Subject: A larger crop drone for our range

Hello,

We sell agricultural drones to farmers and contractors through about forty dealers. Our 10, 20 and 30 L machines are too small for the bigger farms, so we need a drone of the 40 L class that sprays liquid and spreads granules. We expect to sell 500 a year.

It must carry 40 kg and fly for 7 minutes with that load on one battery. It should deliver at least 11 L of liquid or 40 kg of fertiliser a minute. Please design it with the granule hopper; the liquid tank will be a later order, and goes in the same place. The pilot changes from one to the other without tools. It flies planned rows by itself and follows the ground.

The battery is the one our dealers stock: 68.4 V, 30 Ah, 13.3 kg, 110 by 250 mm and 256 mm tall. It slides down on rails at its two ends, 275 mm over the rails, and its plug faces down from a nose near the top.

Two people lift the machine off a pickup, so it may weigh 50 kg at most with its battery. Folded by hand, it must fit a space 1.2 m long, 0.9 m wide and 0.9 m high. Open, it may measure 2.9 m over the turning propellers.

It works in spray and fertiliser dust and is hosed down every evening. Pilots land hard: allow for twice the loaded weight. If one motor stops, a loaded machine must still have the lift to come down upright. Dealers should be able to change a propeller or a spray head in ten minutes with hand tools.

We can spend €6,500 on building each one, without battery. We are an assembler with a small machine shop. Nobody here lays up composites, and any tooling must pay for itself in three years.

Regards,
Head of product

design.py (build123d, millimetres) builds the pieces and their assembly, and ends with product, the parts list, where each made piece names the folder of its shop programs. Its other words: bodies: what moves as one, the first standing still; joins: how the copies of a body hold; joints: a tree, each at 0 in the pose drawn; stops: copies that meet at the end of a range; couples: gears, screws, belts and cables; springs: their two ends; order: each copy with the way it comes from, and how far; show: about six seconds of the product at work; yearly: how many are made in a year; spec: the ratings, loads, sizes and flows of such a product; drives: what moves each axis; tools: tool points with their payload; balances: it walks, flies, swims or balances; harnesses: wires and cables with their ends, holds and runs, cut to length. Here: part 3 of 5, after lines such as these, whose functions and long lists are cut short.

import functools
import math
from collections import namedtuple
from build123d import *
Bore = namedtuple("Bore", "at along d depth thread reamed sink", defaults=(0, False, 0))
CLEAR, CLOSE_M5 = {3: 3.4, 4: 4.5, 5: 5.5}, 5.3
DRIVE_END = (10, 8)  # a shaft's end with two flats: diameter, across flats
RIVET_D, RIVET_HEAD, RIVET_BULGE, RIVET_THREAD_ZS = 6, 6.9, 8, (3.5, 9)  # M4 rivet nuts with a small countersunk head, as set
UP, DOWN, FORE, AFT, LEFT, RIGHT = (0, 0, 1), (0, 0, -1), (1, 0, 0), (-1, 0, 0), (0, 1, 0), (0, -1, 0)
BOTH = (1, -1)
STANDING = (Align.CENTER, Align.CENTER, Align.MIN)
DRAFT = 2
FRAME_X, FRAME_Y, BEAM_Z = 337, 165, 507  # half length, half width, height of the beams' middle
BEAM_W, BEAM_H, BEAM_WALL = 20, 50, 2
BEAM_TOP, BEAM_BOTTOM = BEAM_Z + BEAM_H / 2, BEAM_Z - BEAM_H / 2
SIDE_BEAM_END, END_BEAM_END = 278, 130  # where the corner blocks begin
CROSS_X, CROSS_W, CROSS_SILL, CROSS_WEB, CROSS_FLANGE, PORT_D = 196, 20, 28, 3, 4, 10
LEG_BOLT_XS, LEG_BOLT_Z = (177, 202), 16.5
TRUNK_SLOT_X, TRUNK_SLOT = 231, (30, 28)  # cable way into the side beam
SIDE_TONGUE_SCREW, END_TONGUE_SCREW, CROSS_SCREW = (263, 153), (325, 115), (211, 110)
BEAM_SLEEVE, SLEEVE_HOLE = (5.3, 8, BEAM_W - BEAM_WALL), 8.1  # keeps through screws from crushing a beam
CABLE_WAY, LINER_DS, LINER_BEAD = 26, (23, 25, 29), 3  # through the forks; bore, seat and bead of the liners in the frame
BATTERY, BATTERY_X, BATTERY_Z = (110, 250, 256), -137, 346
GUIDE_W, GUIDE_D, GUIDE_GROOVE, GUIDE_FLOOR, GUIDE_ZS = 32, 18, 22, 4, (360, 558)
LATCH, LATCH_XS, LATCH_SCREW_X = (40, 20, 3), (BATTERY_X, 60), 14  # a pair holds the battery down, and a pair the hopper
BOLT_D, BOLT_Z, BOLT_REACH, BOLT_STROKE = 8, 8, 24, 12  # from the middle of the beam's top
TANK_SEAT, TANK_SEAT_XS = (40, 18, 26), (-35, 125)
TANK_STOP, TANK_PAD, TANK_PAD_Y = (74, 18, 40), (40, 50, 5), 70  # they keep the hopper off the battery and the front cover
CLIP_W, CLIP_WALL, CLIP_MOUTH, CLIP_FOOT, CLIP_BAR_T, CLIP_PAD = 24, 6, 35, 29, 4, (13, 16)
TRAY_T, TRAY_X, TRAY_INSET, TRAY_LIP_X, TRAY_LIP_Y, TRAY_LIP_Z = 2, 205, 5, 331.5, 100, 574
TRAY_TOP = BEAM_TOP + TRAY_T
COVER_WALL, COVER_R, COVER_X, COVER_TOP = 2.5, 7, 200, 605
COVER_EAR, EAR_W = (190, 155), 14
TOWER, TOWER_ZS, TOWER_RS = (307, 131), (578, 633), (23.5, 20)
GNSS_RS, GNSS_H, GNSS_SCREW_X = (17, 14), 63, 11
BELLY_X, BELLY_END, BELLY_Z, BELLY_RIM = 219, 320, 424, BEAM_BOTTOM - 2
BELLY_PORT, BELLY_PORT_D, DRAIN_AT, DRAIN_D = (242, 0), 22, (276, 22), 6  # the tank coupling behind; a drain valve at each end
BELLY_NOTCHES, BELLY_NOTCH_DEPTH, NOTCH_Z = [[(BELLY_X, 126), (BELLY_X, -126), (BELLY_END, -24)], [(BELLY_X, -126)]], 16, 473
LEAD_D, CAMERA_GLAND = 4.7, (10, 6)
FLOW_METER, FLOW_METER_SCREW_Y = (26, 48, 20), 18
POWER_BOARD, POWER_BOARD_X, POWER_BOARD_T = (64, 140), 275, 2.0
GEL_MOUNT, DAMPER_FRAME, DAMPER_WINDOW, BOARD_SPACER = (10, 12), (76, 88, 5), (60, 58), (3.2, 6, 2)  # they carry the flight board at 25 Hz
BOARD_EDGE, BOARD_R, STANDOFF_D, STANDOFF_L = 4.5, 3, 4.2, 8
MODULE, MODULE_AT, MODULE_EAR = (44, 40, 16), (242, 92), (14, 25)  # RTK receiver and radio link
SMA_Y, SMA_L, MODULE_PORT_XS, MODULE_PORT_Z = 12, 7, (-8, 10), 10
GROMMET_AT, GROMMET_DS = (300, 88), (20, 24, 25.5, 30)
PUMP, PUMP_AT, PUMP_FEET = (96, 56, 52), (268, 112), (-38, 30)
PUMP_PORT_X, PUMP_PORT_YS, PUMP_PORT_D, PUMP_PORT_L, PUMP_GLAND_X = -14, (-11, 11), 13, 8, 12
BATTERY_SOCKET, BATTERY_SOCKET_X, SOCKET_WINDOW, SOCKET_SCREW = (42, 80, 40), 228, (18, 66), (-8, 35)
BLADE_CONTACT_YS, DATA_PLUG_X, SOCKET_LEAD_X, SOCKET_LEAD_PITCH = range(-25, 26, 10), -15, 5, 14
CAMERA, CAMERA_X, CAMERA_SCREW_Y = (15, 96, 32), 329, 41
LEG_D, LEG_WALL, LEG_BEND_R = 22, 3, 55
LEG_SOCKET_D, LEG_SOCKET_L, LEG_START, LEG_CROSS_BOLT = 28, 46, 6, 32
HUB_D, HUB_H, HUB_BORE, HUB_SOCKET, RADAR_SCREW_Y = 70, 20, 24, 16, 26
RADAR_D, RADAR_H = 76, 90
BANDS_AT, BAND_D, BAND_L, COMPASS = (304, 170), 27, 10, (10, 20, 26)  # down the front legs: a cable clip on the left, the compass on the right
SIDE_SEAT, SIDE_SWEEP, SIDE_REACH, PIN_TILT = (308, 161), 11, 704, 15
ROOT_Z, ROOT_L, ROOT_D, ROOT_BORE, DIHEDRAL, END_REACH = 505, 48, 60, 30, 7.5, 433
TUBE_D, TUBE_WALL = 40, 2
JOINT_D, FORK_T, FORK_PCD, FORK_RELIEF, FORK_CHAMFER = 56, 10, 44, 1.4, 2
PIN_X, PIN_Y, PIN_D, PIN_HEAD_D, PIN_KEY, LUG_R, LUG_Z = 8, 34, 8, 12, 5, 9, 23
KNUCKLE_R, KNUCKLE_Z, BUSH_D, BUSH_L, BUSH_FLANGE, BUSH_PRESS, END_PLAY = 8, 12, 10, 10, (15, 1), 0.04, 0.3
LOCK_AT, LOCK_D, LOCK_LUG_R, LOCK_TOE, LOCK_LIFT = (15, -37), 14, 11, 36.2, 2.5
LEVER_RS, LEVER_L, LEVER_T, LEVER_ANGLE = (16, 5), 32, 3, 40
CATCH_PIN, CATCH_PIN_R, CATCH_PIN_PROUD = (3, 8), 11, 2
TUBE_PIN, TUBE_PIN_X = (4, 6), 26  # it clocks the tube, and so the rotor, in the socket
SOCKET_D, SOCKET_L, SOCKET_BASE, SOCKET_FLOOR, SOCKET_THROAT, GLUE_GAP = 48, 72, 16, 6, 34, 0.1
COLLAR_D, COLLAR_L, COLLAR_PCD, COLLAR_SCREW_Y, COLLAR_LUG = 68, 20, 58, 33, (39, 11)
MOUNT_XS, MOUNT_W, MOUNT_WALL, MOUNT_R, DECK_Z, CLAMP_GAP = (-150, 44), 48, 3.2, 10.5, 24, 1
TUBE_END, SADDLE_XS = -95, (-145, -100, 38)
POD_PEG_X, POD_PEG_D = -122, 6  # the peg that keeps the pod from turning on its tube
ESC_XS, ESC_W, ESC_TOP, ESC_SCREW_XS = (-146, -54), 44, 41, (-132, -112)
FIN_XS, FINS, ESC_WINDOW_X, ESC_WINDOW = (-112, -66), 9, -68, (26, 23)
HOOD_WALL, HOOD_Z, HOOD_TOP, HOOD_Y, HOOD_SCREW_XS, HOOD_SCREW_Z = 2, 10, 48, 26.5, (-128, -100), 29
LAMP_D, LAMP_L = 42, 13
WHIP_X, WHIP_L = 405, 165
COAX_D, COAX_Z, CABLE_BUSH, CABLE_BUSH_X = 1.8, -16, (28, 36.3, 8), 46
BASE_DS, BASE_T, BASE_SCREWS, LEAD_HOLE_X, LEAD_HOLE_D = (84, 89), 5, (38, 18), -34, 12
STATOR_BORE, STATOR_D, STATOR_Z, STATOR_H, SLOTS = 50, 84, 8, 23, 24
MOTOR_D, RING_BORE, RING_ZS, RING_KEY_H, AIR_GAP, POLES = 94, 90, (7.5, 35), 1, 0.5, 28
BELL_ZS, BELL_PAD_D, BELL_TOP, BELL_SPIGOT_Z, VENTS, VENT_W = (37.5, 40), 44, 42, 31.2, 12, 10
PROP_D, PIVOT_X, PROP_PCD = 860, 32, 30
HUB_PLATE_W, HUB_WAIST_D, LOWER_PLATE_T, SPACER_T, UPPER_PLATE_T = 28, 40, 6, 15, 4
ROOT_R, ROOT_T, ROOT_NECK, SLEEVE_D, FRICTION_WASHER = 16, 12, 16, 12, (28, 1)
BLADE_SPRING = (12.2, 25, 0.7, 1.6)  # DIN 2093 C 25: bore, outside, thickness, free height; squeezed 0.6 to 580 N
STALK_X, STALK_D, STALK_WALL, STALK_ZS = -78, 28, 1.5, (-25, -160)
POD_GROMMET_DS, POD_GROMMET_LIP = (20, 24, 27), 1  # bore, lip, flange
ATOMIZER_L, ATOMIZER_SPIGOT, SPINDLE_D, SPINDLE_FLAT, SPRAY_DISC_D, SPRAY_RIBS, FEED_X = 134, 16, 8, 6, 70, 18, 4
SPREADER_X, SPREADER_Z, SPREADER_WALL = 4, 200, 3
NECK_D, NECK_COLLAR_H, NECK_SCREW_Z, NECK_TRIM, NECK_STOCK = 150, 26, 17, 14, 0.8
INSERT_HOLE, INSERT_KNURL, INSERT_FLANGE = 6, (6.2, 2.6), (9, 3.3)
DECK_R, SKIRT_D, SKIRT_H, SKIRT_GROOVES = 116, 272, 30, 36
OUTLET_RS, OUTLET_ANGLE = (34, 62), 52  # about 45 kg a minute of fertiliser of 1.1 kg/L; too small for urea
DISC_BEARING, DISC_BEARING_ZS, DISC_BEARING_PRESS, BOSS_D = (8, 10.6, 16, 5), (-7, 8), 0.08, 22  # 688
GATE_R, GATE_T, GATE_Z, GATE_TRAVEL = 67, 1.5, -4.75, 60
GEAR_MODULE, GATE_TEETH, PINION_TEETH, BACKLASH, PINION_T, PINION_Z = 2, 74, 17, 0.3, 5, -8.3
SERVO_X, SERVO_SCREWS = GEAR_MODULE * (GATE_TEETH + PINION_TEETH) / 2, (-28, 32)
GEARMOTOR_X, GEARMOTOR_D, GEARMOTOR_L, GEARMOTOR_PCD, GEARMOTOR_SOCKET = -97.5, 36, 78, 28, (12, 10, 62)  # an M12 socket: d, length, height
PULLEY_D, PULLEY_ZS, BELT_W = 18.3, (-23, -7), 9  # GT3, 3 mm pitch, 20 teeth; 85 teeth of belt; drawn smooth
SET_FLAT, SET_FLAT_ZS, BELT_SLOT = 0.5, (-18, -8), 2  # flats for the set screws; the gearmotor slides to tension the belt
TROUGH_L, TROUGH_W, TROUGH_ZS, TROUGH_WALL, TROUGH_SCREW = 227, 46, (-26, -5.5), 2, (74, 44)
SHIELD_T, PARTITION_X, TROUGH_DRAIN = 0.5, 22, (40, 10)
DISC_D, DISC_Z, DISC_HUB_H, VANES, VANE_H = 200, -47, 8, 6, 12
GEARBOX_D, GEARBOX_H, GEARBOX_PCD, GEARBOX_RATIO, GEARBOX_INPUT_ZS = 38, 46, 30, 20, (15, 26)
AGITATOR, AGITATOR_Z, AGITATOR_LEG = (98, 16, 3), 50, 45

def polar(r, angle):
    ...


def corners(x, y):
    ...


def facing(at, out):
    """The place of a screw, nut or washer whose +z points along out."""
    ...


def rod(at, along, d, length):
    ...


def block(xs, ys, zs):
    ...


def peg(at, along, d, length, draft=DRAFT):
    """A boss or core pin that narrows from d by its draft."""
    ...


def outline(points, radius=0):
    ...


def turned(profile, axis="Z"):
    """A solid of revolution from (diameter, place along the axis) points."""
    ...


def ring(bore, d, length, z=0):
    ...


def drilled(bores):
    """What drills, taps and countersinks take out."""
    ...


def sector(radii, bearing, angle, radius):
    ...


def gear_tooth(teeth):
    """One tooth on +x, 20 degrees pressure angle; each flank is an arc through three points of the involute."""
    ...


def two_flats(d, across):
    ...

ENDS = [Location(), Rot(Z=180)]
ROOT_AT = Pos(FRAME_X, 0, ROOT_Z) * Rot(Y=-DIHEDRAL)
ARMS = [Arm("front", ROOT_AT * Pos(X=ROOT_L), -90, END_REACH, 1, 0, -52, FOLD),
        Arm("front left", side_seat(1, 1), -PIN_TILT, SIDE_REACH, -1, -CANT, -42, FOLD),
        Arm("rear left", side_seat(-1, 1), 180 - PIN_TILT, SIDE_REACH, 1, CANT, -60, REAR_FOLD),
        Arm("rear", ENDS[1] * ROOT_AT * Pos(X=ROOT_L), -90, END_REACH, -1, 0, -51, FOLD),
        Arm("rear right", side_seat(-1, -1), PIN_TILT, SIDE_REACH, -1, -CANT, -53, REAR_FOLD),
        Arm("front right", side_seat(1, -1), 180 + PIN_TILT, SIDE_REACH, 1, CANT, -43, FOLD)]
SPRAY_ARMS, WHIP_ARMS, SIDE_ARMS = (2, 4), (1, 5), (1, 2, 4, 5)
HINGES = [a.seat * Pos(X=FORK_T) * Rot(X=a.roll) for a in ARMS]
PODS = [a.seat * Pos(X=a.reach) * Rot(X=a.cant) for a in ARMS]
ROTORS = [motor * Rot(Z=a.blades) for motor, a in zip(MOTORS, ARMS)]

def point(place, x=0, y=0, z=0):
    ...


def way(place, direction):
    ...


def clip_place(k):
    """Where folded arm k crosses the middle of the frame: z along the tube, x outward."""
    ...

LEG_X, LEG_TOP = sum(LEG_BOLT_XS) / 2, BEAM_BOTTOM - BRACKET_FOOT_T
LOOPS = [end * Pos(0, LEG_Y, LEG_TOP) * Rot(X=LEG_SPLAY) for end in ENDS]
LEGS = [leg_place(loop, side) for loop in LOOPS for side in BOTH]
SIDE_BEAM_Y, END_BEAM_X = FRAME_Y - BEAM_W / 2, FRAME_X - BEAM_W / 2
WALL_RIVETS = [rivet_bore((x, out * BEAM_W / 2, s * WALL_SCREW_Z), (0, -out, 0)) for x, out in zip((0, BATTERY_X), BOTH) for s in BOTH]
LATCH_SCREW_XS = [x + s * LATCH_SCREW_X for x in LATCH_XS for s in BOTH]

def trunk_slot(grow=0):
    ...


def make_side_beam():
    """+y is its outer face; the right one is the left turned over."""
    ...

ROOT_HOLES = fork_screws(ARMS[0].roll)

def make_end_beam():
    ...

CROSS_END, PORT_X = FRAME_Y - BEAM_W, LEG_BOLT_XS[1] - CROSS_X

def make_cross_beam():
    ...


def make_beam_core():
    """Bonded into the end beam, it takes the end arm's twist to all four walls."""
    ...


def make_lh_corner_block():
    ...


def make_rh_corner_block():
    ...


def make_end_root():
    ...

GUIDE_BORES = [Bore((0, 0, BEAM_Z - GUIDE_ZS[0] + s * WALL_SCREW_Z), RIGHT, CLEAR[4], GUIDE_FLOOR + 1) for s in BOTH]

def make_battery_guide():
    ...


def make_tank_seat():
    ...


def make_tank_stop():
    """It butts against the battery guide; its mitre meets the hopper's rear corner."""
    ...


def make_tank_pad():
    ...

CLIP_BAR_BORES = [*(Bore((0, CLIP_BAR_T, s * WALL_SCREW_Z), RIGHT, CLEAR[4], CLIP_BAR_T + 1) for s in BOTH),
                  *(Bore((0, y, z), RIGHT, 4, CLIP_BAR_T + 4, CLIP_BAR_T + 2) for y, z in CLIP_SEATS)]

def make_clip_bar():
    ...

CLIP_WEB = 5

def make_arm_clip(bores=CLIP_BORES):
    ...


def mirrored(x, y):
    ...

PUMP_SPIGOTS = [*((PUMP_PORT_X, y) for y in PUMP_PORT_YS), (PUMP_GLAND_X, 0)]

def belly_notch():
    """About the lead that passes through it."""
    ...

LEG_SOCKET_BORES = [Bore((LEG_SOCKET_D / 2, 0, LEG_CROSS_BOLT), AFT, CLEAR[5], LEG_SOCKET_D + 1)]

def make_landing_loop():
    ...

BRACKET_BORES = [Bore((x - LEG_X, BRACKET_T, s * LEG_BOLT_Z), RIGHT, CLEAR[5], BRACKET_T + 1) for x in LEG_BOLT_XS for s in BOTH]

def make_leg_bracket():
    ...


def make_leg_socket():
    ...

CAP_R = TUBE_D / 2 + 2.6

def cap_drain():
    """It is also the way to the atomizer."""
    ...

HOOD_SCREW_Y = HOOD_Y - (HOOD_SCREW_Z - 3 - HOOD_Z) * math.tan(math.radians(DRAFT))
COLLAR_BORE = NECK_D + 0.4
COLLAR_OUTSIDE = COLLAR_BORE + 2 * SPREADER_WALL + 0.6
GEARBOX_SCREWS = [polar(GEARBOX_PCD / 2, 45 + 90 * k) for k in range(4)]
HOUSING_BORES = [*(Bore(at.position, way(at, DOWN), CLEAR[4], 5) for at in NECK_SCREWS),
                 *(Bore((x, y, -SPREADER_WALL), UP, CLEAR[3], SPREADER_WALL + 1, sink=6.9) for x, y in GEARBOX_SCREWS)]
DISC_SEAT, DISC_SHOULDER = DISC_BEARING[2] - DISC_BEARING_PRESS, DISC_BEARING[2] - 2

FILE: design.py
GEARMOTOR_SCREWS = mirrored(GEARMOTOR_X, GEARMOTOR_PCD / 2)


def make_spreader_housing(bores=HOUSING_BORES, seat=DISC_SEAT):
    w, (low, high) = SPREADER_WALL, DISC_BEARING_ZS
    top = high + DISC_BEARING[3]
    with BuildPart() as part:
        add(turned([(seat, top), (BOSS_D - 0.5, top), (BOSS_D, 0), (COLLAR_BORE, 0), (COLLAR_BORE + 0.6, NECK_COLLAR_H),
                    (COLLAR_OUTSIDE - 0.6, NECK_COLLAR_H), (COLLAR_OUTSIDE, 0), (2 * DECK_R, 0), (SKIRT_D, -SKIRT_H), (SKIRT_D - 7, -SKIRT_H),
                    (2 * DECK_R - 3, -w), (BOSS_D, -w), (BOSS_D - 0.2, low), (seat, low), (seat, low + DISC_BEARING[3]),
                    (DISC_SHOULDER, low + DISC_BEARING[3]), (DISC_SHOULDER + 0.4, high), (seat, high)]))
        with BuildSketch(Plane.XY.offset(-w)):  # pads that keep the belt cover off the gate
            with Locations(*corners(*TROUGH_SCREW)):
                Circle(3.5)
        extrude(amount=TROUGH_ZS[1] + SHIELD_T + w)
        with BuildSketch():
            for s in BOTH:
                add(sector(OUTLET_RS, s * 90, OUTLET_ANGLE, 3))
            with Locations((GEARMOTOR_X, 0)):
                SlotCenterToCenter(BELT_SLOT, 14.2)
            with Locations(*GEARMOTOR_SCREWS):
                SlotCenterToCenter(BELT_SLOT, CLEAR[3])
            with Locations((SERVO_X, 0)):
                Circle(7.1)
            with Locations(*corners(*TROUGH_SCREW), *[(SERVO_X, y) for y in SERVO_SCREWS]):
                Circle(CLEAR[3] / 2)
        extrude(amount=TROUGH_ZS[1], mode=Mode.SUBTRACT)
        with BuildPart(mode=Mode.PRIVATE) as groove:
            with BuildSketch(Plane.XZ):
                add(outline([(DECK_R - 1, 0), (DECK_R + 2, 0), (SKIRT_D / 2, 3 - SKIRT_H), (SKIRT_D / 2 - 3, 3 - SKIRT_H)]))
            extrude(amount=1, both=True)
        with PolarLocations(0, SKIRT_GROOVES, 5):
            add(groove.part, mode=Mode.SUBTRACT)
        for cut in drilled(bores):
            add(cut, mode=Mode.SUBTRACT)
    return part.part


def make_metering_gate():
    """Drawn shut; it opens anticlockwise."""
    pitch, root_r = 360 / GATE_TEETH, GEAR_MODULE * (GATE_TEETH / 2 - 1.25)
    count = math.ceil(GATE_TRAVEL / pitch) + 3
    with BuildPart() as part:
        with BuildSketch():
            Circle(GATE_R)
            add(sector((OUTLET_RS[0], root_r), pitch * (3 - count) / 2, (count + 1) * pitch, 1))
            with PolarLocations(0, count, pitch, -count * pitch):
                add(gear_tooth(GATE_TEETH))
            for s in BOTH:
                add(sector(OUTLET_RS, s * 90 - GATE_TRAVEL, OUTLET_ANGLE, 3), mode=Mode.SUBTRACT)
            Circle(BOSS_D / 2 + 0.15, mode=Mode.SUBTRACT)
        extrude(amount=GATE_T)
    return part.part


def make_gate_pinion():
    with BuildPart() as part:
        with BuildSketch():
            Circle(GEAR_MODULE * (PINION_TEETH / 2 - 1.25))
            with PolarLocations(0, PINION_TEETH):
                add(gear_tooth(PINION_TEETH))
            add(two_flats(SPINDLE_D + 0.1, SPINDLE_FLAT + 0.1), mode=Mode.SUBTRACT)
        extrude(amount=PINION_T)
    return part.part


def trough(inset=0):
    with BuildPart() as part:
        with BuildSketch(Plane.XY.offset(TROUGH_ZS[1])):
            SlotOverall(TROUGH_L - 2 * inset, TROUGH_W - 2 * inset)
        extrude(amount=TROUGH_ZS[0] - TROUGH_ZS[1] + inset, taper=DRAFT)
    return part.part


def trough_ears():
    with BuildSketch() as sketch:
        with GridLocations(2 * TROUGH_SCREW[0], 0, 2, 1):
            SlotCenterToCenter(2 * TROUGH_SCREW[1], EAR_W, rotation=90)
        with Locations(*corners(*TROUGH_SCREW)):
            Circle(CLEAR[3] / 2, mode=Mode.SUBTRACT)
    return sketch.sketch


def make_belt_cover():
    """A wall parts the belt's room from the pinion's, which empties through a slot."""
    with BuildPart() as part:
        add(trough())
        with BuildSketch(Plane.XY.offset(TROUGH_ZS[1])):
            add(trough_ears())
        extrude(amount=-TROUGH_WALL)
        with BuildPart(mode=Mode.SUBTRACT):
            add(trough(TROUGH_WALL))
            with BuildSketch(Plane((PARTITION_X, 0, TROUGH_ZS[0]))):
                Rectangle(TROUGH_WALL, 2 * TROUGH_W)
            extrude(amount=TROUGH_ZS[1] - TROUGH_ZS[0], taper=1, mode=Mode.SUBTRACT)
        with BuildSketch(Plane.XY.offset(TROUGH_ZS[0])):
            Circle(SPINDLE_D / 2 + 0.5)
            with Locations((SERVO_X - 10, 0)):
                SlotOverall(*TROUGH_DRAIN)
        extrude(amount=TROUGH_WALL, mode=Mode.SUBTRACT)
    return part.part


def make_belt_shield():
    """The lid of the belt's room; the gate slides on it."""
    with BuildPart() as part:
        with BuildSketch(Plane.XY.offset(TROUGH_ZS[1])):
            SlotOverall(TROUGH_L, TROUGH_W)
            add(trough_ears())
            Circle(BOSS_D / 2 + 0.1, mode=Mode.SUBTRACT)
            with Locations((GEARMOTOR_X, 0)):
                SlotCenterToCenter(BELT_SLOT, 7, mode=Mode.SUBTRACT)
            with Locations((SERVO_X, 0)):
                Circle(GEAR_MODULE * (PINION_TEETH / 2 + 1) + 0.6, mode=Mode.SUBTRACT)
        extrude(amount=SHIELD_T)
    return part.part


SPINDLE_ZS = (DISC_Z + 0.3, GEARBOX_INPUT_ZS[1] - 3)
SPINDLE_COLLAR_ZS = (DISC_BEARING_ZS[1] + DISC_BEARING[3], GEARBOX_INPUT_ZS[0] - 0.5)
SPINDLE_PROFILE = [(0, SPINDLE_ZS[1]), (SPINDLE_D - 1, SPINDLE_ZS[1]), (SPINDLE_D, SPINDLE_ZS[1] - 0.5), (SPINDLE_D, SPINDLE_COLLAR_ZS[1]),
                   (10.4, SPINDLE_COLLAR_ZS[1]), (10.4, SPINDLE_COLLAR_ZS[0]), (SPINDLE_D, SPINDLE_COLLAR_ZS[0]), (SPINDLE_D, SPINDLE_ZS[0] + 0.5),
                   (SPINDLE_D - 1, SPINDLE_ZS[0]), (0, SPINDLE_ZS[0])]
SPINDLE_FLATS = [(SPINDLE_FLAT, (SPINDLE_ZS[0], DISC_Z + DISC_HUB_H)), (SPINDLE_D - 2 * SET_FLAT, SET_FLAT_ZS), (SPINDLE_FLAT, (SPINDLE_ZS[1], SPINDLE_COLLAR_ZS[1]))]
SPINDLE_BORE = Bore((0, 0, SPINDLE_ZS[0]), UP, 4, 13, 10.5)


def make_spreader_shaft():
    with BuildPart() as part:
        add(turned(SPINDLE_PROFILE))
        add([block((-SPINDLE_D, SPINDLE_D), (s * across / 2, s * SPINDLE_D), zs) for across, zs in SPINDLE_FLATS for s in BOTH], mode=Mode.SUBTRACT)
        add(drilled([SPINDLE_BORE]), mode=Mode.SUBTRACT)
    return part.part


def make_spreader_disc():
    w = SPREADER_WALL
    with BuildPart() as part:
        add(turned([(0, 0), (DISC_D, 0), (DISC_D - 1, w), (14.5, w), (14, DISC_HUB_H), (0, DISC_HUB_H)]))
        with BuildSketch(Plane.XY.offset(w)):
            with PolarLocations(DISC_D / 4 + 8, VANES):
                Rectangle(DISC_D / 2 - 20, 2.4)
        extrude(amount=VANE_H, taper=1)
        extrude(two_flats(SPINDLE_D + 0.1, SPINDLE_FLAT + 0.1), DISC_HUB_H, mode=Mode.SUBTRACT)
    return part.part


def make_agitator():
    """Its two legs stir over the outlets at 60 rpm."""
    span, width, t = AGITATOR
    x = (span - t) / 2
    with BuildPart() as part:
        with BuildLine(Plane.XZ) as path:
            FilletPolyline((-x, -AGITATOR_LEG), (-x, t / 2), (x, t / 2), (x, -AGITATOR_LEG), radius=1.5 * t)
        with BuildSketch(Plane((-x, 0, -AGITATOR_LEG))):
            Rectangle(t, width)
        sweep(path=path.wires()[0])
        extrude(two_flats(*(size + 0.2 for size in DRIVE_END)), t, mode=Mode.SUBTRACT)
    return part.part


# ======== Bought parts

CAP_HEADS = {3: (5.5, 2.5), 4: (7, 3), 5: (8.5, 4)}  # ISO 4762: head, key
BUTTON_HEADS = {3: (5.7, 1.65, 2), 4: (7.6, 2.2, 2.5), 5: (9.5, 2.75, 3), 6: (10.5, 3.3, 4)}  # ISO 7380: head, height, key
LOCK_NUTS = {3: (5.5, 2.4, 4), 5: (8, 4.7, 6.2), 6: (10, 5.2, 7)}


def screw(d, length, head, key):
    with BuildPart() as part:
        add(turned([(0, -length), (0.76 * d, -length), (d, 0.12 * d - length), *head, (0, head[-1][1])]))
        with BuildSketch(Plane.XY.offset(head[-1][1])):
            RegularPolygon(key / 2, 6, major_radius=False)
        extrude(amount=-0.55 * key, mode=Mode.SUBTRACT)
    return part.part


def cap_screw(d, length):
    head, key = CAP_HEADS[d]
    return screw(d, length, [(d, 0), (head, 0), (head, 0.9 * d), (0.9 * head, d)], key)


def button_screw(d, length):
    head, height, key = BUTTON_HEADS[d]
    return screw(d, length, [(d, 0), (head, 0), (head, 0.15 * height), (0.82 * head, 0.6 * height), (0.48 * head, height)], key)


def countersunk_screw(d, length):
    return screw(d, length, [(d, -0.62 * d), (2.24 * d, 0)], BUTTON_HEADS[d][2])


def spring_pin(d, length):
    """Drawn a little over its hole, and without its slit"""
    return turned([(0.6 * d, 0), (0.8 * d, 0), (d + 0.08, 0.1 * d), (d + 0.08, length - 0.1 * d), (0.8 * d, length), (0.6 * d, length)])


RIVET_THREAD = Bore((0, 0, -RIVET_THREAD_ZS[0]), DOWN, 4, *[RIVET_THREAD_ZS[1] - RIVET_THREAD_ZS[0]] * 2)


def make_rivet_nut():
    start, end = RIVET_THREAD_ZS
    return turned([(4.8, 0), (RIVET_HEAD, 0), (RIVET_D, (RIVET_D - RIVET_HEAD) / 2), (RIVET_D, -BEAM_WALL), (RIVET_BULGE, -BEAM_WALL),
                   (RIVET_BULGE, -BEAM_WALL - 1), (RIVET_D, -start), (RIVET_D, -end), (4, -end), (4, -start), (4.8, -start)])


def lock_nut(d):
    across, hexagon, height = LOCK_NUTS[d]
    with BuildPart() as part:
        with BuildSketch():
            RegularPolygon(across / 2, 6, major_radius=False)
        extrude(amount=hexagon)
        add(peg((0, 0, hexagon), UP, 0.94 * across, height - hexagon, 18))
        Cylinder(d / 2, height, align=STANDING, mode=Mode.SUBTRACT)
    return part.part


def inner_ring(bearing):
    return ring(bearing[0], bearing[1], bearing[3])


def outer_ring(bearing):
    bore, inner, outer, width = bearing
    land = outer - (inner - bore) / 2 - 2
    return turned([(inner + 0.1, 0.3), (land, 0.3), (land, 0), (outer, 0), (outer, width), (land, width), (land, width - 0.3), (inner + 0.1, width - 0.3)])


def make_hinge_bush():
    d, t = BUSH_FLANGE
    return turned([(PIN_D, t), (d, t), (d, 0), (BUSH_D + BUSH_PRESS, 0), (BUSH_D + BUSH_PRESS, t - BUSH_L), (PIN_D, t - BUSH_L)])


def make_grommet():
    bore, groove, lip, d = GROMMET_DS
    return turned([(bore, -2), (groove - 1, -2), (lip, -0.5), (lip, 0), (groove, 0), (groove, TRAY_T), (d, TRAY_T), (d, TRAY_T + 2), (bore, TRAY_T + 2)])


def make_trunk_grommet():
    with BuildPart() as part:
        for grow, z, length in ((2, 0, 1), (0, -BEAM_WALL, BEAM_WALL), (0.7, -BEAM_WALL - 0.6, 0.6)):  # flange, groove, lip
            with BuildSketch(Plane.XY.offset(z)):
                add(trunk_slot(grow))
                add(trunk_slot(-1), mode=Mode.SUBTRACT)
            extrude(amount=length)
    return part.part


def make_way_liner():
    bore, seat, bead = LINER_DS
    with BuildPart() as part:
        add(turned([(bore, LINER_BEAD), (bead, LINER_BEAD), (bead, 0), (seat, 0), (seat, -BEAM_W), (bore, -BEAM_W)]))
        fillet(part.edges().group_by(Axis.Z)[-1], 1.4)
    return part.part


def notch_grommet(bore):
    """Split, so that it goes round its lead; z = 0 is the belly's outer face, and its flange lies inside."""
    with BuildPart() as part:
        extrude(belly_notch(), -COVER_WALL)
        with BuildSketch(Plane.XY.offset(-COVER_WALL)):
            add(belly_notch())
            offset(amount=1.5)
        extrude(amount=-2)
        split(bisect_by=Plane.XZ.offset(NOTCH_Z - BELLY_RIM))
        add(rod((0, 0, 0), DOWN, bore, 2 * COVER_WALL), mode=Mode.SUBTRACT)
    return part.part


def make_drain_valve():
    return turned([(3, COVER_WALL + 0.6), (DRAIN_D + 1.4, COVER_WALL + 0.6), (DRAIN_D + 1.4, COVER_WALL), (DRAIN_D, COVER_WALL), (DRAIN_D, 0),
                   (DRAIN_D + 4, 0), (DRAIN_D + 4, -1), (5, -1), (2, -7), (0.4, -7), (3, -1)])

def make_latch():
    """+y is outward. Its spring and the catch that holds the bolt back are inside."""
    length, width, t = LATCH
    with BuildPart() as part:
        with BuildSketch():
            RectangleRounded(length, width, 4)
            with GridLocations(2 * LATCH_SCREW_X, 0, 2, 1):
                Circle(CLEAR[4] / 2, mode=Mode.SUBTRACT)
        extrude(amount=t)
        with BuildSketch(Plane.XZ):
            with Locations((0, BOLT_Z)):
                Circle(7)
                Rectangle(14, BOLT_Z, align=(Align.CENTER, Align.MAX))
                Circle(BOLT_D / 2 + 0.03, mode=Mode.SUBTRACT)
        extrude(amount=width / 2, both=True)
    return part.part


def make_latch_bolt():
    back = LATCH[1] / 2
    with BuildPart() as part:
        with Locations(facing((0, 0, BOLT_Z), LEFT)):
            add(turned([(0, -BOLT_REACH), (BOLT_D, -BOLT_REACH), (BOLT_D, back), (12, back), (12, back + 5),
                        (20, back + 8), (20, back + 11), (17, back + 12), (0, back + 12)]))
        split(bisect_by=Plane((0, -BOLT_REACH, BOLT_Z - 2), z_dir=(0, 3, -2)))  # lead-in
    return part.part


def leg_band():
    with BuildSketch() as sketch:
        Circle(BAND_D / 2)
        RectangleRounded(6, BAND_D + 8, 1)
        Circle(LEG_D / 2, mode=Mode.SUBTRACT)
    return sketch.sketch


LEAD_OFF_LEG = BAND_D / 2 + LEAD_D / 2


def make_leg_clip():
    """x points inward, to the eye for the radar's lead."""
    with BuildPart() as part:
        with BuildSketch():
            add(leg_band())
            with Locations((LEAD_OFF_LEG, 0)):
                Circle(LEAD_D / 2 + 2)
                Circle(LEAD_D / 2, mode=Mode.SUBTRACT)
        extrude(amount=BAND_L / 2, both=True)
    return part.part


def make_compass():
    """Away from the power leads, on the inner side of its leg."""
    with BuildPart() as part:
        extrude(leg_band(), BAND_L / 2, both=True)
        with BuildSketch():
            with Locations((LEG_D / 2 + 0.5, 0)):
                RectangleRounded(*COMPASS[:2], 3, align=(Align.MIN, Align.CENTER))
        extrude(amount=COMPASS[2] / 2, both=True)
    return part.part


GEL_BORES = [Bore((0, 0, 0), UP, 3, 4.6, 4.6), Bore((0, 0, GEL_MOUNT[1]), DOWN, 3, 4.6, 4.6)]


def make_gel_mount():
    with BuildPart() as part:
        Cylinder(GEL_MOUNT[0] / 2, GEL_MOUNT[1], align=STANDING)
        add(drilled(GEL_BORES), mode=Mode.SUBTRACT)
    return part.part


def make_pod_grommet():
    """As it lies in the cap's round wall, where the atomizer's cable and hose pass."""
    bore, lip, flange = POD_GROMMET_DS
    wall = lambda inner, outer: turned([(2 * inner, -200), (2 * outer, -200), (2 * outer, 0), (2 * inner, 0)], "X")
    under = lambda d: rod((STALK_X, 0, 0), DOWN, d, TUBE_D)
    with BuildPart() as part:
        add(wall(TUBE_D / 2, CAP_R) & cap_drain())
        add(wall(TUBE_D / 2 - POD_GROMMET_LIP, TUBE_D / 2) & under(lip))
        add(wall(CAP_R, CAP_R + POD_GROMMET_LIP) & under(flange))
        add(under(bore), mode=Mode.SUBTRACT)
    return part.part


INSERT_L = INSERT_KNURL[1] + INSERT_FLANGE[1]
INSERT_BORE = Bore((0, 0, INSERT_KNURL[1]), DOWN, 4, INSERT_L, INSERT_L)


def make_neck_insert():
    (d, length), (flange, t) = INSERT_KNURL, INSERT_FLANGE
    return turned([(4, -t), (flange, -t), (flange, 0), (d, 0), (d, length - 0.5), (d - 0.6, length), (4, length)])


TUBE_START = FORK_T + SOCKET_FLOOR


def arm_tube(arm, whip=False):
    with BuildPart() as part:
        with BuildSketch(Plane.YZ.offset(TUBE_START)):
            Circle(TUBE_D / 2)
            Circle(TUBE_D / 2 - TUBE_WALL, mode=Mode.SUBTRACT)
        extrude(amount=arm.reach + TUBE_END - TUBE_START)
        add(rod((arm.reach + POD_PEG_X, 0, 0), way(Rot(X=arm.cant), DOWN), POD_PEG_D + 0.2, TUBE_D), mode=Mode.SUBTRACT)
        add(rod((FORK_T + TUBE_PIN_X, 0, 0), way(Rot(X=arm.roll), LEFT), TUBE_PIN[0] + 0.1, TUBE_D), mode=Mode.SUBTRACT)
        if whip:
            add(rod((WHIP_X, 0, 0), DOWN, 9.1, TUBE_D), mode=Mode.SUBTRACT)
    return part.part


def make_cable_bush():
    """Pushed into a front arm's tube, it grips the whip's lead behind the fold."""
    bore, d, length = CABLE_BUSH
    with BuildPart() as part:
        with BuildSketch(Plane.YZ):
            Circle(d / 2)
            Circle(bore / 2, mode=Mode.SUBTRACT)
            with Locations((0, COAX_Z)):
                Circle(COAX_D / 2, mode=Mode.SUBTRACT)
        extrude(amount=length / 2, both=True)
    return part.part


def make_whip_antenna():
    """Its band goes round the tube; the origin is on the tube's axis."""
    with BuildPart() as part:
        add(turned([(0, -15), (18, -15), (18, -24), (12, -30), (11, -55), (9, -58), (7.5, -WHIP_L - 8), (5, -WHIP_L - 10), (0, -WHIP_L - 10)]))
        add(rod((-12, 0, 0), FORE, TUBE_D + 4, 24))
        add(rod((-12, 0, 0), FORE, TUBE_D + GLUE_GAP, 24), mode=Mode.SUBTRACT)
    return part.part


def make_blade_spring():
    """Drawn a few tenths into the plate that it presses on."""
    bore, d, t, free = BLADE_SPRING
    height = SPACER_T - ROOT_T - 2 * FRICTION_WASHER[1] + 0.2
    return turned([(bore, height - t), (d, 0), (d, t), (bore, height)])


def make_stator():
    with BuildPart() as part:
        with BuildSketch():
            Circle(STATOR_D / 2)
            Circle(STATOR_D / 2 - 1.5, mode=Mode.SUBTRACT)
            with PolarLocations(STATOR_D / 2, SLOTS, 180 / SLOTS):
                Rectangle(6, 2, mode=Mode.SUBTRACT)
            with PolarLocations((STATOR_D + STATOR_BORE) / 4, SLOTS):
                Rectangle((STATOR_D - STATOR_BORE) / 2 - 2, 3.4)
            Circle(STATOR_BORE / 2 + 3)
            Circle(STATOR_BORE / 2, mode=Mode.SUBTRACT)
        extrude(amount=STATOR_H)
        with BuildSketch(Plane.XY.offset(-2)):  # the coils
            with PolarLocations(STATOR_D / 2 - 7.5, SLOTS):
                Rectangle(10, 7)
        extrude(amount=STATOR_H + 4)
        add(rod((LEAD_HOLE_X, 0, -1), DOWN, LEAD_HOLE_D - 0.4, STATOR_Z - 1))  # the sleeve of its leads
    return part.part


def make_magnet_ring():
    with BuildPart() as part:
        add(ring(RING_BORE, MOTOR_D, RING_ZS[1] - RING_ZS[0], RING_ZS[0]))
        with BuildSketch(Plane.XY.offset(STATOR_Z)):
            with PolarLocations(STATOR_D / 2 + AIR_GAP, POLES):
                Rectangle(3, 7.5, align=(Align.MIN, Align.CENTER))
        extrude(amount=STATOR_H)
        with BuildSketch(Plane.XY.offset(RING_ZS[1])):  # dogs that drive the bell by its vents
            with PolarLocations(RING_BORE / 2, VENTS):
                Rectangle(12, VENT_W - 0.1)
            Circle(MOTOR_D / 2, mode=Mode.INTERSECT)
            Circle(RING_BORE / 2, mode=Mode.SUBTRACT)
        extrude(amount=RING_KEY_H)
    return part.part


ESC_SIDE = HOOD_SCREW_Y - HOOD_WALL - 0.25
ESC_BORES = [*(Bore((x, 0, DECK_Z), UP, 4, 8, 8) for x in ESC_SCREW_XS),
             *(Bore((x, s * ESC_SIDE, HOOD_SCREW_Z), (0, -s, 0), 3, 7, 7) for x in HOOD_SCREW_XS for s in BOTH)]


def make_speed_controller():
    with BuildPart() as part:
        add(block(ESC_XS, (-ESC_W / 2, ESC_W / 2), (DECK_Z, ESC_TOP)))
        chamfer(part.edges().group_by(Axis.Z)[-1], 3)
        add([rod((x, -ESC_SIDE, HOOD_SCREW_Z), LEFT, 7, 2 * ESC_SIDE) for x in HOOD_SCREW_XS])
        with Locations((sum(FIN_XS) / 2, 0, ESC_TOP)):
            with GridLocations((FIN_XS[1] - FIN_XS[0] - 2) / (FINS - 1), 0, FINS, 1):
                Box(2, 29, HOOD_TOP - ESC_TOP + 0.5, align=STANDING)
        add(drilled(ESC_BORES), mode=Mode.SUBTRACT)
    return part.part


def make_arm_lamp():
    with BuildPart() as part:
        add(turned([(0, -12), (TUBE_D - 0.02, -12), (TUBE_D - 0.02, 0), (LAMP_D, 0), (LAMP_D, LAMP_L), (0, LAMP_L)], "X"))
        fillet(part.edges().sort_by(Axis.X)[-1], 8)
        with BuildSketch(Plane.YZ.offset(3)):
            with PolarLocations(LAMP_D / 2, 10):
                Circle(2)
        extrude(amount=LAMP_L, mode=Mode.SUBTRACT)
    return part.part


SPIGOT_D = STALK_D - 2 * STALK_WALL - 0.2
SPIGOT_BORES = [Bore((0, s * SPIGOT_D / 2, ATOMIZER_SPIGOT / 2), (0, -s, 0), 3, 6, 6) for s in BOTH]


def make_atomizer():
    """Sealed motor, driver and feed in one case; z = 0 is the end of the stalk."""
    with BuildPart() as part:
        add(turned([(0, ATOMIZER_SPIGOT), (SPIGOT_D, ATOMIZER_SPIGOT), (SPIGOT_D, 0), (34, 0), (39, -5), (39, -86), (35, -90), (35, 6 - ATOMIZER_L),
                    (52, 4 - ATOMIZER_L), (53, 1.5 - ATOMIZER_L),
                    (SPRAY_DISC_D, -1 - ATOMIZER_L), (SPRAY_DISC_D, -2.5 - ATOMIZER_L), (10.1, -ATOMIZER_L), (10.1, 30 - ATOMIZER_L), (0, 30 - ATOMIZER_L)]))
        with BuildSketch(Plane.XY.offset(-86)):
            with PolarLocations(20, 4, 45):
                RectangleRounded(9, 12, 2)
        extrude(amount=44)
        add(rod((FEED_X, 0, ATOMIZER_SPIGOT), DOWN, 4, 60), mode=Mode.SUBTRACT)  # the liquid's way, down beside the motor
        add(rod((FEED_X - 2.5, 0, -43), FORE, 5, 13), mode=Mode.SUBTRACT)
        add(rod((12, 0, -43), DOWN, 4, ATOMIZER_L), mode=Mode.SUBTRACT)
        add(drilled(SPIGOT_BORES), mode=Mode.SUBTRACT)
    return part.part


SPRAY_DISC_Z = -ATOMIZER_L - 8
ATOMIZER_BORE = Bore((0, 0, SPRAY_DISC_Z + 0.3), UP, 4, 11, 11)


def make_atomizer_spindle():
    with BuildPart() as part:
        add(rod((0, 0, SPRAY_DISC_Z + 5), UP, 10, 33))
        with BuildSketch(Plane.XY.offset(SPRAY_DISC_Z + 0.3)):
            add(two_flats(SPINDLE_D, SPINDLE_FLAT))
        extrude(amount=5)
        add(drilled([ATOMIZER_BORE]), mode=Mode.SUBTRACT)
    return part.part


BATTERY_NOSE_Z = TRAY_TOP + BATTERY_SOCKET[2] + 0.5 - BATTERY_Z


def make_battery():
    length, width, height = BATTERY
    rail, nose = FRAME_Y - BEAM_W - GUIDE_FLOOR - 3.5, -BATTERY_SOCKET_X - BATTERY_X
    ledge, sill = GUIDE_ZS[1] - BATTERY_Z, BEAM_TOP + BOLT_Z - BOLT_D / 2 - 0.2 - BATTERY_Z
    with BuildPart() as part:
        Box(length, width, height, align=STANDING)
        chamfer(part.edges().filter_by(Axis.Z), 10)
        chamfer(part.edges().group_by(Axis.Z)[-1] + part.edges().group_by(Axis.Z)[0], 6)
        with BuildSketch(Plane.XY.offset(height - 20)):  # the seam of its cap
            Rectangle(length + 2, width + 2)
            RectangleRounded(length - 3, width - 3, 18, mode=Mode.SUBTRACT)
        extrude(amount=2, mode=Mode.SUBTRACT)
        for half, reach in ((GUIDE_GROOVE / 2 - 0.3, rail), (GUIDE_W / 2, CROSS_END - GUIDE_D - 0.4)):  # rails and pads, tapered below
            with BuildSketch(Plane.XY.offset(40)) as section:
                Rectangle(2 * half, 2 * reach)
            extrude(amount=ledge - 40)
            extrude(section.sketch, amount=-24, taper=8)
        add(block((-GUIDE_W / 2, GUIDE_W / 2), (-CROSS_END, CROSS_END), (ledge, ledge + 10)))
        add([block((-5, 5), (s * (SIDE_BEAM_Y - BOLT_REACH - 1), s * rail), (sill, sill + BOLT_D + 2)) for s in BOTH], mode=Mode.SUBTRACT)
        add(block((nose - 18, 0), (-32, 32), (BATTERY_NOSE_Z, height - 2)))
        add([block((nose - 10, nose + 10), (y - 1.5, y + 1.5), (BATTERY_NOSE_Z - 18, BATTERY_NOSE_Z)) for y in BLADE_CONTACT_YS])
        add(block((nose - DATA_PLUG_X - 1.5, nose - DATA_PLUG_X + 1.5), (-8, 8), (BATTERY_NOSE_Z - 8, BATTERY_NOSE_Z)))
        with BuildSketch(Plane.YZ):  # handle
            add(outline([(-105, height - 10), (105, height - 10), (78, height + 32), (-78, height + 32)], 5))
            add(outline([(-82, height - 12), (82, height - 12), (66, height + 19), (-66, height + 19)], 5), mode=Mode.SUBTRACT)
        extrude(amount=14, both=True)
    return part.part


BATTERY_SOCKET_BORES = [Bore((x, y, 0), UP, 4, 11, 11) for x, y in mirrored(*SOCKET_SCREW)]


def make_battery_socket():
    """Its contacts float, and their slots drain. Its leads are potted in a collar that seals and lines the tray's window."""
    with BuildPart() as part:
        Box(*BATTERY_SOCKET, align=STANDING)
        fillet(part.edges().filter_by(Axis.Z), 4)
        add([block((-10.5, 10.5), (y - 1.5, y + 1.5), (BATTERY_SOCKET[2] - 20, BATTERY_SOCKET[2])) for y in BLADE_CONTACT_YS], mode=Mode.SUBTRACT)
        add([rod((0, y, BATTERY_SOCKET[2] - 19.5), AFT, 2, BATTERY_SOCKET[0]) for y in BLADE_CONTACT_YS], mode=Mode.SUBTRACT)
        add(block((DATA_PLUG_X - 1.5, DATA_PLUG_X + 1.5), (-8.5, 8.5), (BATTERY_SOCKET[2] - 9, BATTERY_SOCKET[2])), mode=Mode.SUBTRACT)
        with BuildSketch(Plane((SOCKET_LEAD_X, 0, 0))):
            RectangleRounded(*(size - 0.4 for size in SOCKET_WINDOW), 7.8)
        extrude(amount=-TRAY_T)
        add(drilled(BATTERY_SOCKET_BORES), mode=Mode.SUBTRACT)
    return part.part


PUMP_BORES = [Bore((x, 0, 0), UP, 4, 11, 11) for x in PUMP_FEET]


def make_pump():
    length, width, height = PUMP
    with BuildPart() as part:
        add(block((-length / 2, 0), (-width / 2, width / 2), (0, height)))
        fillet(part.edges().filter_by(Axis.X), 8)
        add(rod((0, 0, height / 2), FORE, height - 6, length / 2))
        add(block((0, length / 2 - 6), (-10, 10), (0, 12)))
        add([rod((x, y, 0), DOWN, PUMP_PORT_D, PUMP_PORT_L) for x, y in PUMP_SPIGOTS])
        add(drilled(PUMP_BORES), mode=Mode.SUBTRACT)
    return part.part


FLOW_METER_BORES = [Bore((0, s * FLOW_METER_SCREW_Y, 0), UP, 4, 9, 9) for s in BOTH]


def make_flow_meter():
    """Two channels, with the coupling for the liquid tank's hose underneath."""
    with BuildPart() as part:
        Box(*FLOW_METER, align=STANDING)
        fillet(part.edges().filter_by(Axis.Z), 4)
        add(ring(12, BELLY_PORT_D - 1, 20, -20))
        add([rod((0, s * FLOW_METER[1] / 2, FLOW_METER[2] / 2 + 3), (0, s, 0), PUMP_PORT_D, PUMP_PORT_L) for s in BOTH])
        add(drilled(FLOW_METER_BORES), mode=Mode.SUBTRACT)
    return part.part


def module(side, sockets):
    """The case of the RTK receiver and of the radio link, with two SMA sockets and this many JST GH on its inner side."""
    with BuildPart() as part:
        Box(*MODULE, align=STANDING)
        fillet(part.edges().filter_by(Axis.Z), 3)
        with BuildSketch():
            with Locations(*[(s * MODULE_EAR[0], side * MODULE_EAR[1]) for s in BOTH]):
                with Locations((0, -side * 4)):
                    SlotCenterToCenter(8, 8, rotation=90)
                Circle(CLEAR[3] / 2, mode=Mode.SUBTRACT)
        extrude(amount=3)
        add([rod((MODULE[0] / 2, s * SMA_Y, MODULE_PORT_Z), FORE, 6.35, SMA_L) for s in BOTH])
        with Locations(*[(x, -side * MODULE[1] / 2, MODULE_PORT_Z) for x in MODULE_PORT_XS[:sockets]]):
            Box(6.5, 6.4, 4.4, mode=Mode.SUBTRACT)
    return part.part


GNSS_BORES = [Bore((s * GNSS_SCREW_X, 0, 0), UP, 3, 7, 7) for s in BOTH]


def make_gnss_antenna():
    with BuildPart() as part:
        Cone(*GNSS_RS, GNSS_H, align=STANDING)
        fillet(part.edges().sort_by(Axis.Z)[-1], 2)
        add(drilled(GNSS_BORES), mode=Mode.SUBTRACT)
    return part.part


RADAR_BORES = [Bore((0, s * RADAR_SCREW_Y, 0), DOWN, 4, 8, 8) for s in BOTH]


def make_radar():
    with BuildPart() as part:
        add(rod((0, 0, 0), DOWN, RADAR_D, RADAR_H))
        fillet(part.edges().sort_by(Axis.Z)[0], 8)
        add(drilled(RADAR_BORES), mode=Mode.SUBTRACT)
    return part.part


def make_camera():
    """A lens between two lamps, hung by two ears."""
    depth, width, height = CAMERA
    with BuildPart() as part:
        add(block((-depth / 2, depth / 2), (14 - width / 2, width / 2 - 14), (-height, 0)))
        fillet(part.edges().filter_by(Axis.X).group_by(Axis.Z)[0], 6)
        add(block((-6, 6), (-width / 2, width / 2), (-3, 0)))
        add([rod((0, y, -height / 2 - 2), FORE, d, depth / 2 + proud) for y, d, proud in ((0, 18, 5), (-22, 15, 2), (22, 15, 2))])
        add([rod((0, s * CAMERA_SCREW_Y, 0), DOWN, CLEAR[4], 3) for s in BOTH], mode=Mode.SUBTRACT)
        add(rod((-depth / 2, BELLY_NOTCHES[0][2][1], NOTCH_Z - BEAM_BOTTOM), AFT, *CAMERA_GLAND))
    return part.part


GEARMOTOR_BORES = [Bore((0, s * GEARMOTOR_PCD / 2, 0), UP, 3, 7, 7) for s in BOTH]


def make_gearmotor():
    with BuildPart() as part:
        add(turned([(0, 12), (6.05, 12), (6.05, -2), (14, -2), (14, 0), (GEARMOTOR_D, 0),
                    (GEARMOTOR_D, GEARMOTOR_L - 2), (GEARMOTOR_D - 4, GEARMOTOR_L), (0, GEARMOTOR_L)]))
        add(rod((0, 0, GEARMOTOR_SOCKET[2]), LEFT, GEARMOTOR_SOCKET[0], GEARMOTOR_D / 2 + GEARMOTOR_SOCKET[1]))
        add(drilled(GEARMOTOR_BORES), mode=Mode.SUBTRACT)
    return part.part


def make_gearmotor_shaft():
    with BuildPart() as part:
        add(turned([(0, 12), (6, 12), (6, PULLEY_ZS[0]), (0, PULLEY_ZS[0])]))
        add(block((-3, 3), (3 - SET_FLAT, 3), PULLEY_ZS), mode=Mode.SUBTRACT)
    return part.part


SET_SCREW_Z, PULLEY_HUB_D = PULLEY_ZS[1] - 3, 16


def pulley_thread(bore):
    return Bore((0, PULLEY_HUB_D / 2, SET_SCREW_Z), RIGHT, 3, (PULLEY_HUB_D - bore) / 2 + 0.5, (PULLEY_HUB_D - bore) / 2 + 0.5)


def pulley(bore):
    low, high = PULLEY_ZS
    flange, belt_top = PULLEY_D + 4, low + BELT_W + 1.2
    with BuildPart() as part:
        add(turned([(bore, low), (flange, low), (flange, low + 0.6), (PULLEY_D, low + 0.6), (PULLEY_D, belt_top), (flange, belt_top), (flange, belt_top + 0.6),
                    (PULLEY_HUB_D, belt_top + 0.6), (PULLEY_HUB_D, high - 0.6), (10.4, high - 0.6), (10.4, high), (bore, high)]))
        add(drilled([pulley_thread(bore)]), mode=Mode.SUBTRACT)
    return part.part


def set_screw(d, length):
    with BuildPart() as part:
        add(turned([(0, 0), (d, 0), (d, 0.12 * d - length), (0.76 * d, -length), (0, -length)]))
        with BuildSketch():
            RegularPolygon(d / 4, 6, major_radius=False)
        extrude(amount=-d / 2, mode=Mode.SUBTRACT)
    return part.part


def make_belt():
    with BuildPart() as part:
        with BuildSketch(Plane((GEARMOTOR_X / 2, 0, PULLEY_ZS[0] + 0.9))):
            SlotCenterToCenter(-GEARMOTOR_X, PULLEY_D + 2.6)
            SlotCenterToCenter(-GEARMOTOR_X, PULLEY_D, mode=Mode.SUBTRACT)
        extrude(amount=BELT_W)
    return part.part


GEARBOX_BORES = [Bore((x, y, 0), UP, 3, 7, 7) for x, y in GEARBOX_SCREWS]
GEARBOX_OUTPUT_BORE = Bore((0, 0, AGITATOR_Z + AGITATOR[2] - 0.2), DOWN, 4, 11, 11)


def make_gearbox():
    """It stands over the boss on an O-ring of its own, and so shuts the disc's bearings off from the granules."""
    d, top, step = GEARBOX_D, GEARBOX_H, GEARBOX_INPUT_ZS[1] + 0.2
    with BuildPart() as part:
        add(turned([(BOSS_D + 0.1, 0), (d, 0), (d, top - 6), (20, top), (14.05, top), (14.05, step), (15.05, step), (15.05, SPINDLE_COLLAR_ZS[1]),
                    (BOSS_D + 0.1, SPINDLE_COLLAR_ZS[1])]))
        add(drilled(GEARBOX_BORES), mode=Mode.SUBTRACT)
    return part.part


def make_gearbox_input():
    low, high = GEARBOX_INPUT_ZS
    with BuildPart() as part:
        with BuildSketch(Plane.XY.offset(low)):
            Circle(7.5)
            add(two_flats(SPINDLE_D + 0.1, SPINDLE_FLAT + 0.1), mode=Mode.SUBTRACT)
        extrude(amount=high - low)
    return part.part


def make_gearbox_output():
    with BuildPart() as part:
        add(rod((0, 0, AGITATOR_Z), DOWN, 14, AGITATOR_Z - GEARBOX_INPUT_ZS[1] - 0.5))
        with BuildSketch(Plane.XY.offset(AGITATOR_Z)):
            add(two_flats(*DRIVE_END))
        extrude(amount=AGITATOR[2] - 0.2)
        add(drilled([GEARBOX_OUTPUT_BORE]), mode=Mode.SUBTRACT)
    return part.part


SERVO_BORES = [Bore((0, y, 0), UP, 3, 7, 7) for y in SERVO_SCREWS]
SERVO_OUTPUT_BORE = Bore((0, 0, PINION_Z + 0.3), UP, 4, 11, 11)


def make_servo():
    with BuildPart() as part:
        add(block((-10, 10), (-12, 28), (0, 38)))
        add(block((-7, 7), (SERVO_SCREWS[0] - 4, SERVO_SCREWS[1] + 4), (0, 9)))
        add(rod((0, 0, 0), DOWN, 14, 2))
        add(rod((0, 0, -2), UP, 10.05, 12), mode=Mode.SUBTRACT)
        add(drilled(SERVO_BORES), mode=Mode.SUBTRACT)
    return part.part


def make_servo_output():
    with BuildPart() as part:
        add(rod((0, 0, 10), DOWN, 10, 10 - PINION_Z - PINION_T))
        with BuildSketch(Plane.XY.offset(PINION_Z + 0.3)):
            add(two_flats(SPINDLE_D, SPINDLE_FLAT))
        extrude(amount=PINION_T)
        add(drilled([SERVO_OUTPUT_BORE]), mode=Mode.SUBTRACT)
    return part.part


# ======== Places of the copies

def each(frames, *places):
    return [frame * place for frame in frames for place in places]


def heads(bores, lift=0):
    """Screws that go into these holes, with their heads lift above the mouths."""
    return [facing(Vector(b.at) - Vector(b.along) * lift, -Vector(b.along)) for b in bores]


def upright(spots, z):
    return [Pos(x, y, z) for x, y in spots]


def hanging(spots, z):
    return [Pos(x, y, z) * FLIP for x, y in spots]


FLIP, REAR = Rot(X=180), ENDS[1:]
SIDE_BEAMS = [Pos(0, SIDE_BEAM_Y, BEAM_Z), Pos(0, -SIDE_BEAM_Y, BEAM_Z) * FLIP]
CORNER_BLOCKS = [Pos(Z=BEAM_Z) * turn * Pos(*SIDE_SEAT) for turn in (Location(), Rot(Y=180), Rot(Z=180), FLIP)]
END_BEAMS = each(ENDS, Pos(END_BEAM_X, 0, BEAM_Z) * Rot(Z=-90))
ROOT_SCREWS = each(ENDS, *(facing((FRAME_X - BEAM_W, y, ROOT_Z + z), AFT) for y, z in ROOT_HOLES))
CORNER_WAY_L = (SIDE_SEAT[1] - END_BEAM_END + polar(LINER_DS[2] / 2, SIDE_SWEEP)[1]) / polar(1, SIDE_SWEEP)[0]
LINERS = [*each(ENDS, facing((FRAME_X - BEAM_W, 0, ROOT_Z), AFT)), *(ARMS[k].seat * facing((-CORNER_WAY_L, 0, 0), AFT) for k in SIDE_ARMS)]
LATCHES = [Pos(X=x) * end * Pos(0, SIDE_BEAM_Y, BEAM_TOP) for x in LATCH_XS for end in ENDS]
BEAM_RIVETS = [*((f"Side beam-{n + 1}", at) for n, side in enumerate(BOTH)
                 for at in [*each([SIDE_BEAMS[n]], *heads(WALL_RIVETS)),
                            *upright([(x, side * SIDE_BEAM_Y) for x in (COVER_EAR[0], -COVER_EAR[0], *LATCH_SCREW_XS)], BEAM_TOP)]),
               *(("End beam-1", at) for at in hanging(mirrored(CAMERA_X, CAMERA_SCREW_Y), BEAM_BOTTOM))]
TANK_STOPS = each(SIDE_BEAMS, Pos(BATTERY_X + GUIDE_W / 2, -(BEAM_W + TANK_STOP[1]) / 2))
BANDS = [Plane(point(leg, z=z), x_dir=way(loop, RIGHT), z_dir=way(leg, UP)).location for leg, loop, z in zip(LEGS[::3], LOOPS, BANDS_AT)]
BRACKETS = each(ENDS, *(Pos(s * LEG_X, FRAME_Y, BEAM_Z) for s in BOTH))
GUIDES = [Pos(BATTERY_X, 0, GUIDE_ZS[0]) * end * Pos(Y=CROSS_END) for end in ENDS]
CLIP_BARS = each(ENDS, Pos(0, FRAME_Y, BEAM_Z))
CLIPS = [clip_place(k) for k in SIDE_ARMS]
FORK_HANDS = [1 if abs(arm.roll) < 90 else -1 for arm in ARMS]
PINS, LOCKS = ([hinge * Pos(*at) * Rot(Y=90 - 90 * hand) for hinge, hand in zip(HINGES, FORK_HANDS)] for at in ((PIN_X, PIN_Y), LOCK_AT))
LEVERS = [hinge * Pos(*LOCK_AT, hand * (LUG_Z + LEVER_T / 2)) for hinge, hand in zip(HINGES, FORK_HANDS)]
CATCH_PINS = [lock * Pos(-hand * CATCH_PIN_R, 0, LUG_Z + CATCH_PIN_PROUD) * FLIP for lock, hand in zip(LOCKS, FORK_HANDS)]
COLLARS = each(HINGES, Pos(X=SOCKET_L - COLLAR_L))
HUBS = each(ROTORS, Pos(Z=BELL_TOP))
HUB_TOP = LOWER_PLATE_T + SPACER_T + UPPER_PLATE_T
BLADES = each(HUBS, *(end * Pos(PIVOT_X, 0, LOWER_PLATE_T + FRICTION_WASHER[1] + ROOT_T / 2) for end in ENDS))
SPRAY_PODS = [PODS[k] for k in SPRAY_ARMS]
ATOMIZERS = each(SPRAY_PODS, Pos(STALK_X, 0, STALK_ZS[1]))
POWER_BOARD_Z, DAMPER_Z = TRAY_TOP - STANDOFF_L, TRAY_TOP + GEL_MOUNT[1]
FLIGHT_BOARD_Z = DAMPER_Z + DAMPER_FRAME[2] + BOARD_SPACER[2]
RADAR_NOTCH, COMPASS_NOTCH, CAMERA_NOTCH, SPREADER_NOTCH = (
    end * Pos(x, y, BEAM_BOTTOM) * Rot(Z=180 * (x == BELLY_X)) * Rot(Y=DRAFT) * Pos(Z=NOTCH_Z - BEAM_BOTTOM) * Plane.YZ.location
    for end, notches in zip(ENDS, BELLY_NOTCHES) for x, y in notches)
LEAD_NOTCHES = [RADAR_NOTCH, COMPASS_NOTCH, SPREADER_NOTCH]
POWER_BOARDS = each(ENDS, Pos(POWER_BOARD_X, 0, POWER_BOARD_Z) * FLIP)
PUMPS = each(REAR, *upright(mirrored(*PUMP_AT), TRAY_TOP))
MODULES = upright(mirrored(*MODULE_AT), TRAY_TOP)
TOWERS = upright(mirrored(*TOWER), TOWER_ZS[1])
FLOW_METER_AT = ENDS[1] * Pos(*BELLY_PORT, BELLY_Z + COVER_WALL)
SOCKET_AT = ENDS[1] * Pos(BATTERY_SOCKET_X, 0, TRAY_TOP)
CAMERA_AT = Pos(CAMERA_X, 0, BEAM_BOTTOM)
SPREADER = Pos(SPREADER_X, 0, SPREADER_Z)
GEARMOTOR_AT, SERVO_AT = SPREADER * Pos(X=GEARMOTOR_X), SPREADER * Pos(X=SERVO_X)
SHAFT_ENDS = [SPREADER * Pos(Z=AGITATOR_Z + AGITATOR[2]), SPREADER * Pos(Z=DISC_Z) * FLIP]

if __name__ == "__main__":
    def copies(piece, places):
        return [place * piece for place in places]

    assembly = Compound(children=[
        *copies(make_side_beam(), SIDE_BEAMS),  # Side beam
        *copies(make_end_beam(), END_BEAMS),  # End beam
        *copies(make_beam_core(), END_BEAMS),  # Beam core
        *copies(make_cross_beam(), each(ENDS, Pos(CROSS_X, 0, BEAM_Z))),  # Cross beam
        *copies(make_lh_corner_block(), CORNER_BLOCKS[:2]),  # Corner block LH
        *copies(make_rh_corner_block(), CORNER_BLOCKS[2:]),  # Corner block RH
        *copies(button_screw(4, 10), each(ENDS, *hanging(mirrored(*SIDE_TONGUE_SCREW), BEAM_BOTTOM))),  # Corner screw
        *copies(make_end_root(), each(ENDS, ROOT_AT)),  # End root
        *copies(button_screw(5, 30), ROOT_SCREWS),  # Root screw
        *copies(make_way_liner(), LINERS),  # Way liner
        *copies(make_rivet_nut(), [at for beam, at in BEAM_RIVETS]),  # Beam rivet nut
        *copies(make_trunk_grommet(), each(SIDE_BEAMS, *(Pos(s * TRUNK_SLOT_X, -BEAM_W / 2) * Rot(X=90) for s in BOTH))),  # Trunk grommet
        *copies(make_battery_guide(), GUIDES),  # Battery guide
        *copies(button_screw(4, 12), each(GUIDES, *(at * FLIP for at in heads(GUIDE_BORES, -GUIDE_FLOOR)))),  # Guide screw
        *copies(make_tank_seat(), upright([at for x in TANK_SEAT_XS for at in mirrored(x, SIDE_BEAM_Y)], BEAM_TOP + TANK_SEAT[2] / 2)),  # Tank seat
        *copies(make_tank_stop(), TANK_STOPS),  # Tank stop
        *copies(make_tank_pad(), each(upright(mirrored(CROSS_X, TANK_PAD_Y), BEAM_Z), Rot(Y=-90))),  # Tank pad
        *copies(make_latch(), LATCHES),  # Latch
        *copies(make_latch_bolt(), LATCHES),  # Latch bolt
        *copies(button_screw(4, 12), each(LATCHES, *(Pos(s * LATCH_SCREW_X, 0, LATCH[2]) for s in BOTH))),  # Latch screw
        *copies(make_clip_bar(), CLIP_BARS),  # Clip bar
        *copies(button_screw(4, 12), each(CLIP_BARS, *heads(CLIP_BAR_BORES[:2]))),  # Clip bar screw
        *copies(make_arm_clip(), CLIPS),  # Arm clip
        *copies(button_screw(4, 10), each(CLIPS, facing((CLIP_WEB - CLIP_FOOT, 0, 0), FORE))),  # Clip screw

        *copies(make_landing_loop(), LOOPS),  # Landing loop
        *copies(make_leg_bracket(), BRACKETS),  # Leg bracket
        *copies(make_leg_socket(), LEGS),  # Leg socket
        *copies(ring(*BEAM_SLEEVE), each(ENDS, *(facing((x, FRAME_Y, BEAM_Z + z), RIGHT) for x, z in corners(LEG_BOLT_XS[0], LEG_BOLT_Z)))),  # Bracket sleeve

        *copies(button_screw(5, 35), each(BRACKETS, *heads(BRACKET_BORES))),  # Bracket screw
        *copies(lock_nut(5), each(ENDS, *(facing((x, CROSS_END, BEAM_Z + z), RIGHT) for x, z in corners(LEG_BOLT_XS[0], LEG_BOLT_Z)))),  # Bracket nut
        *copies(button_screw(5, 35), each(LEGS, *heads(LEG_SOCKET_BORES))),  # Leg bolt
        *copies(lock_nut(5), each(LEGS, facing((-LEG_SOCKET_D / 2, 0, LEG_CROSS_BOLT), AFT))),  # Leg nut
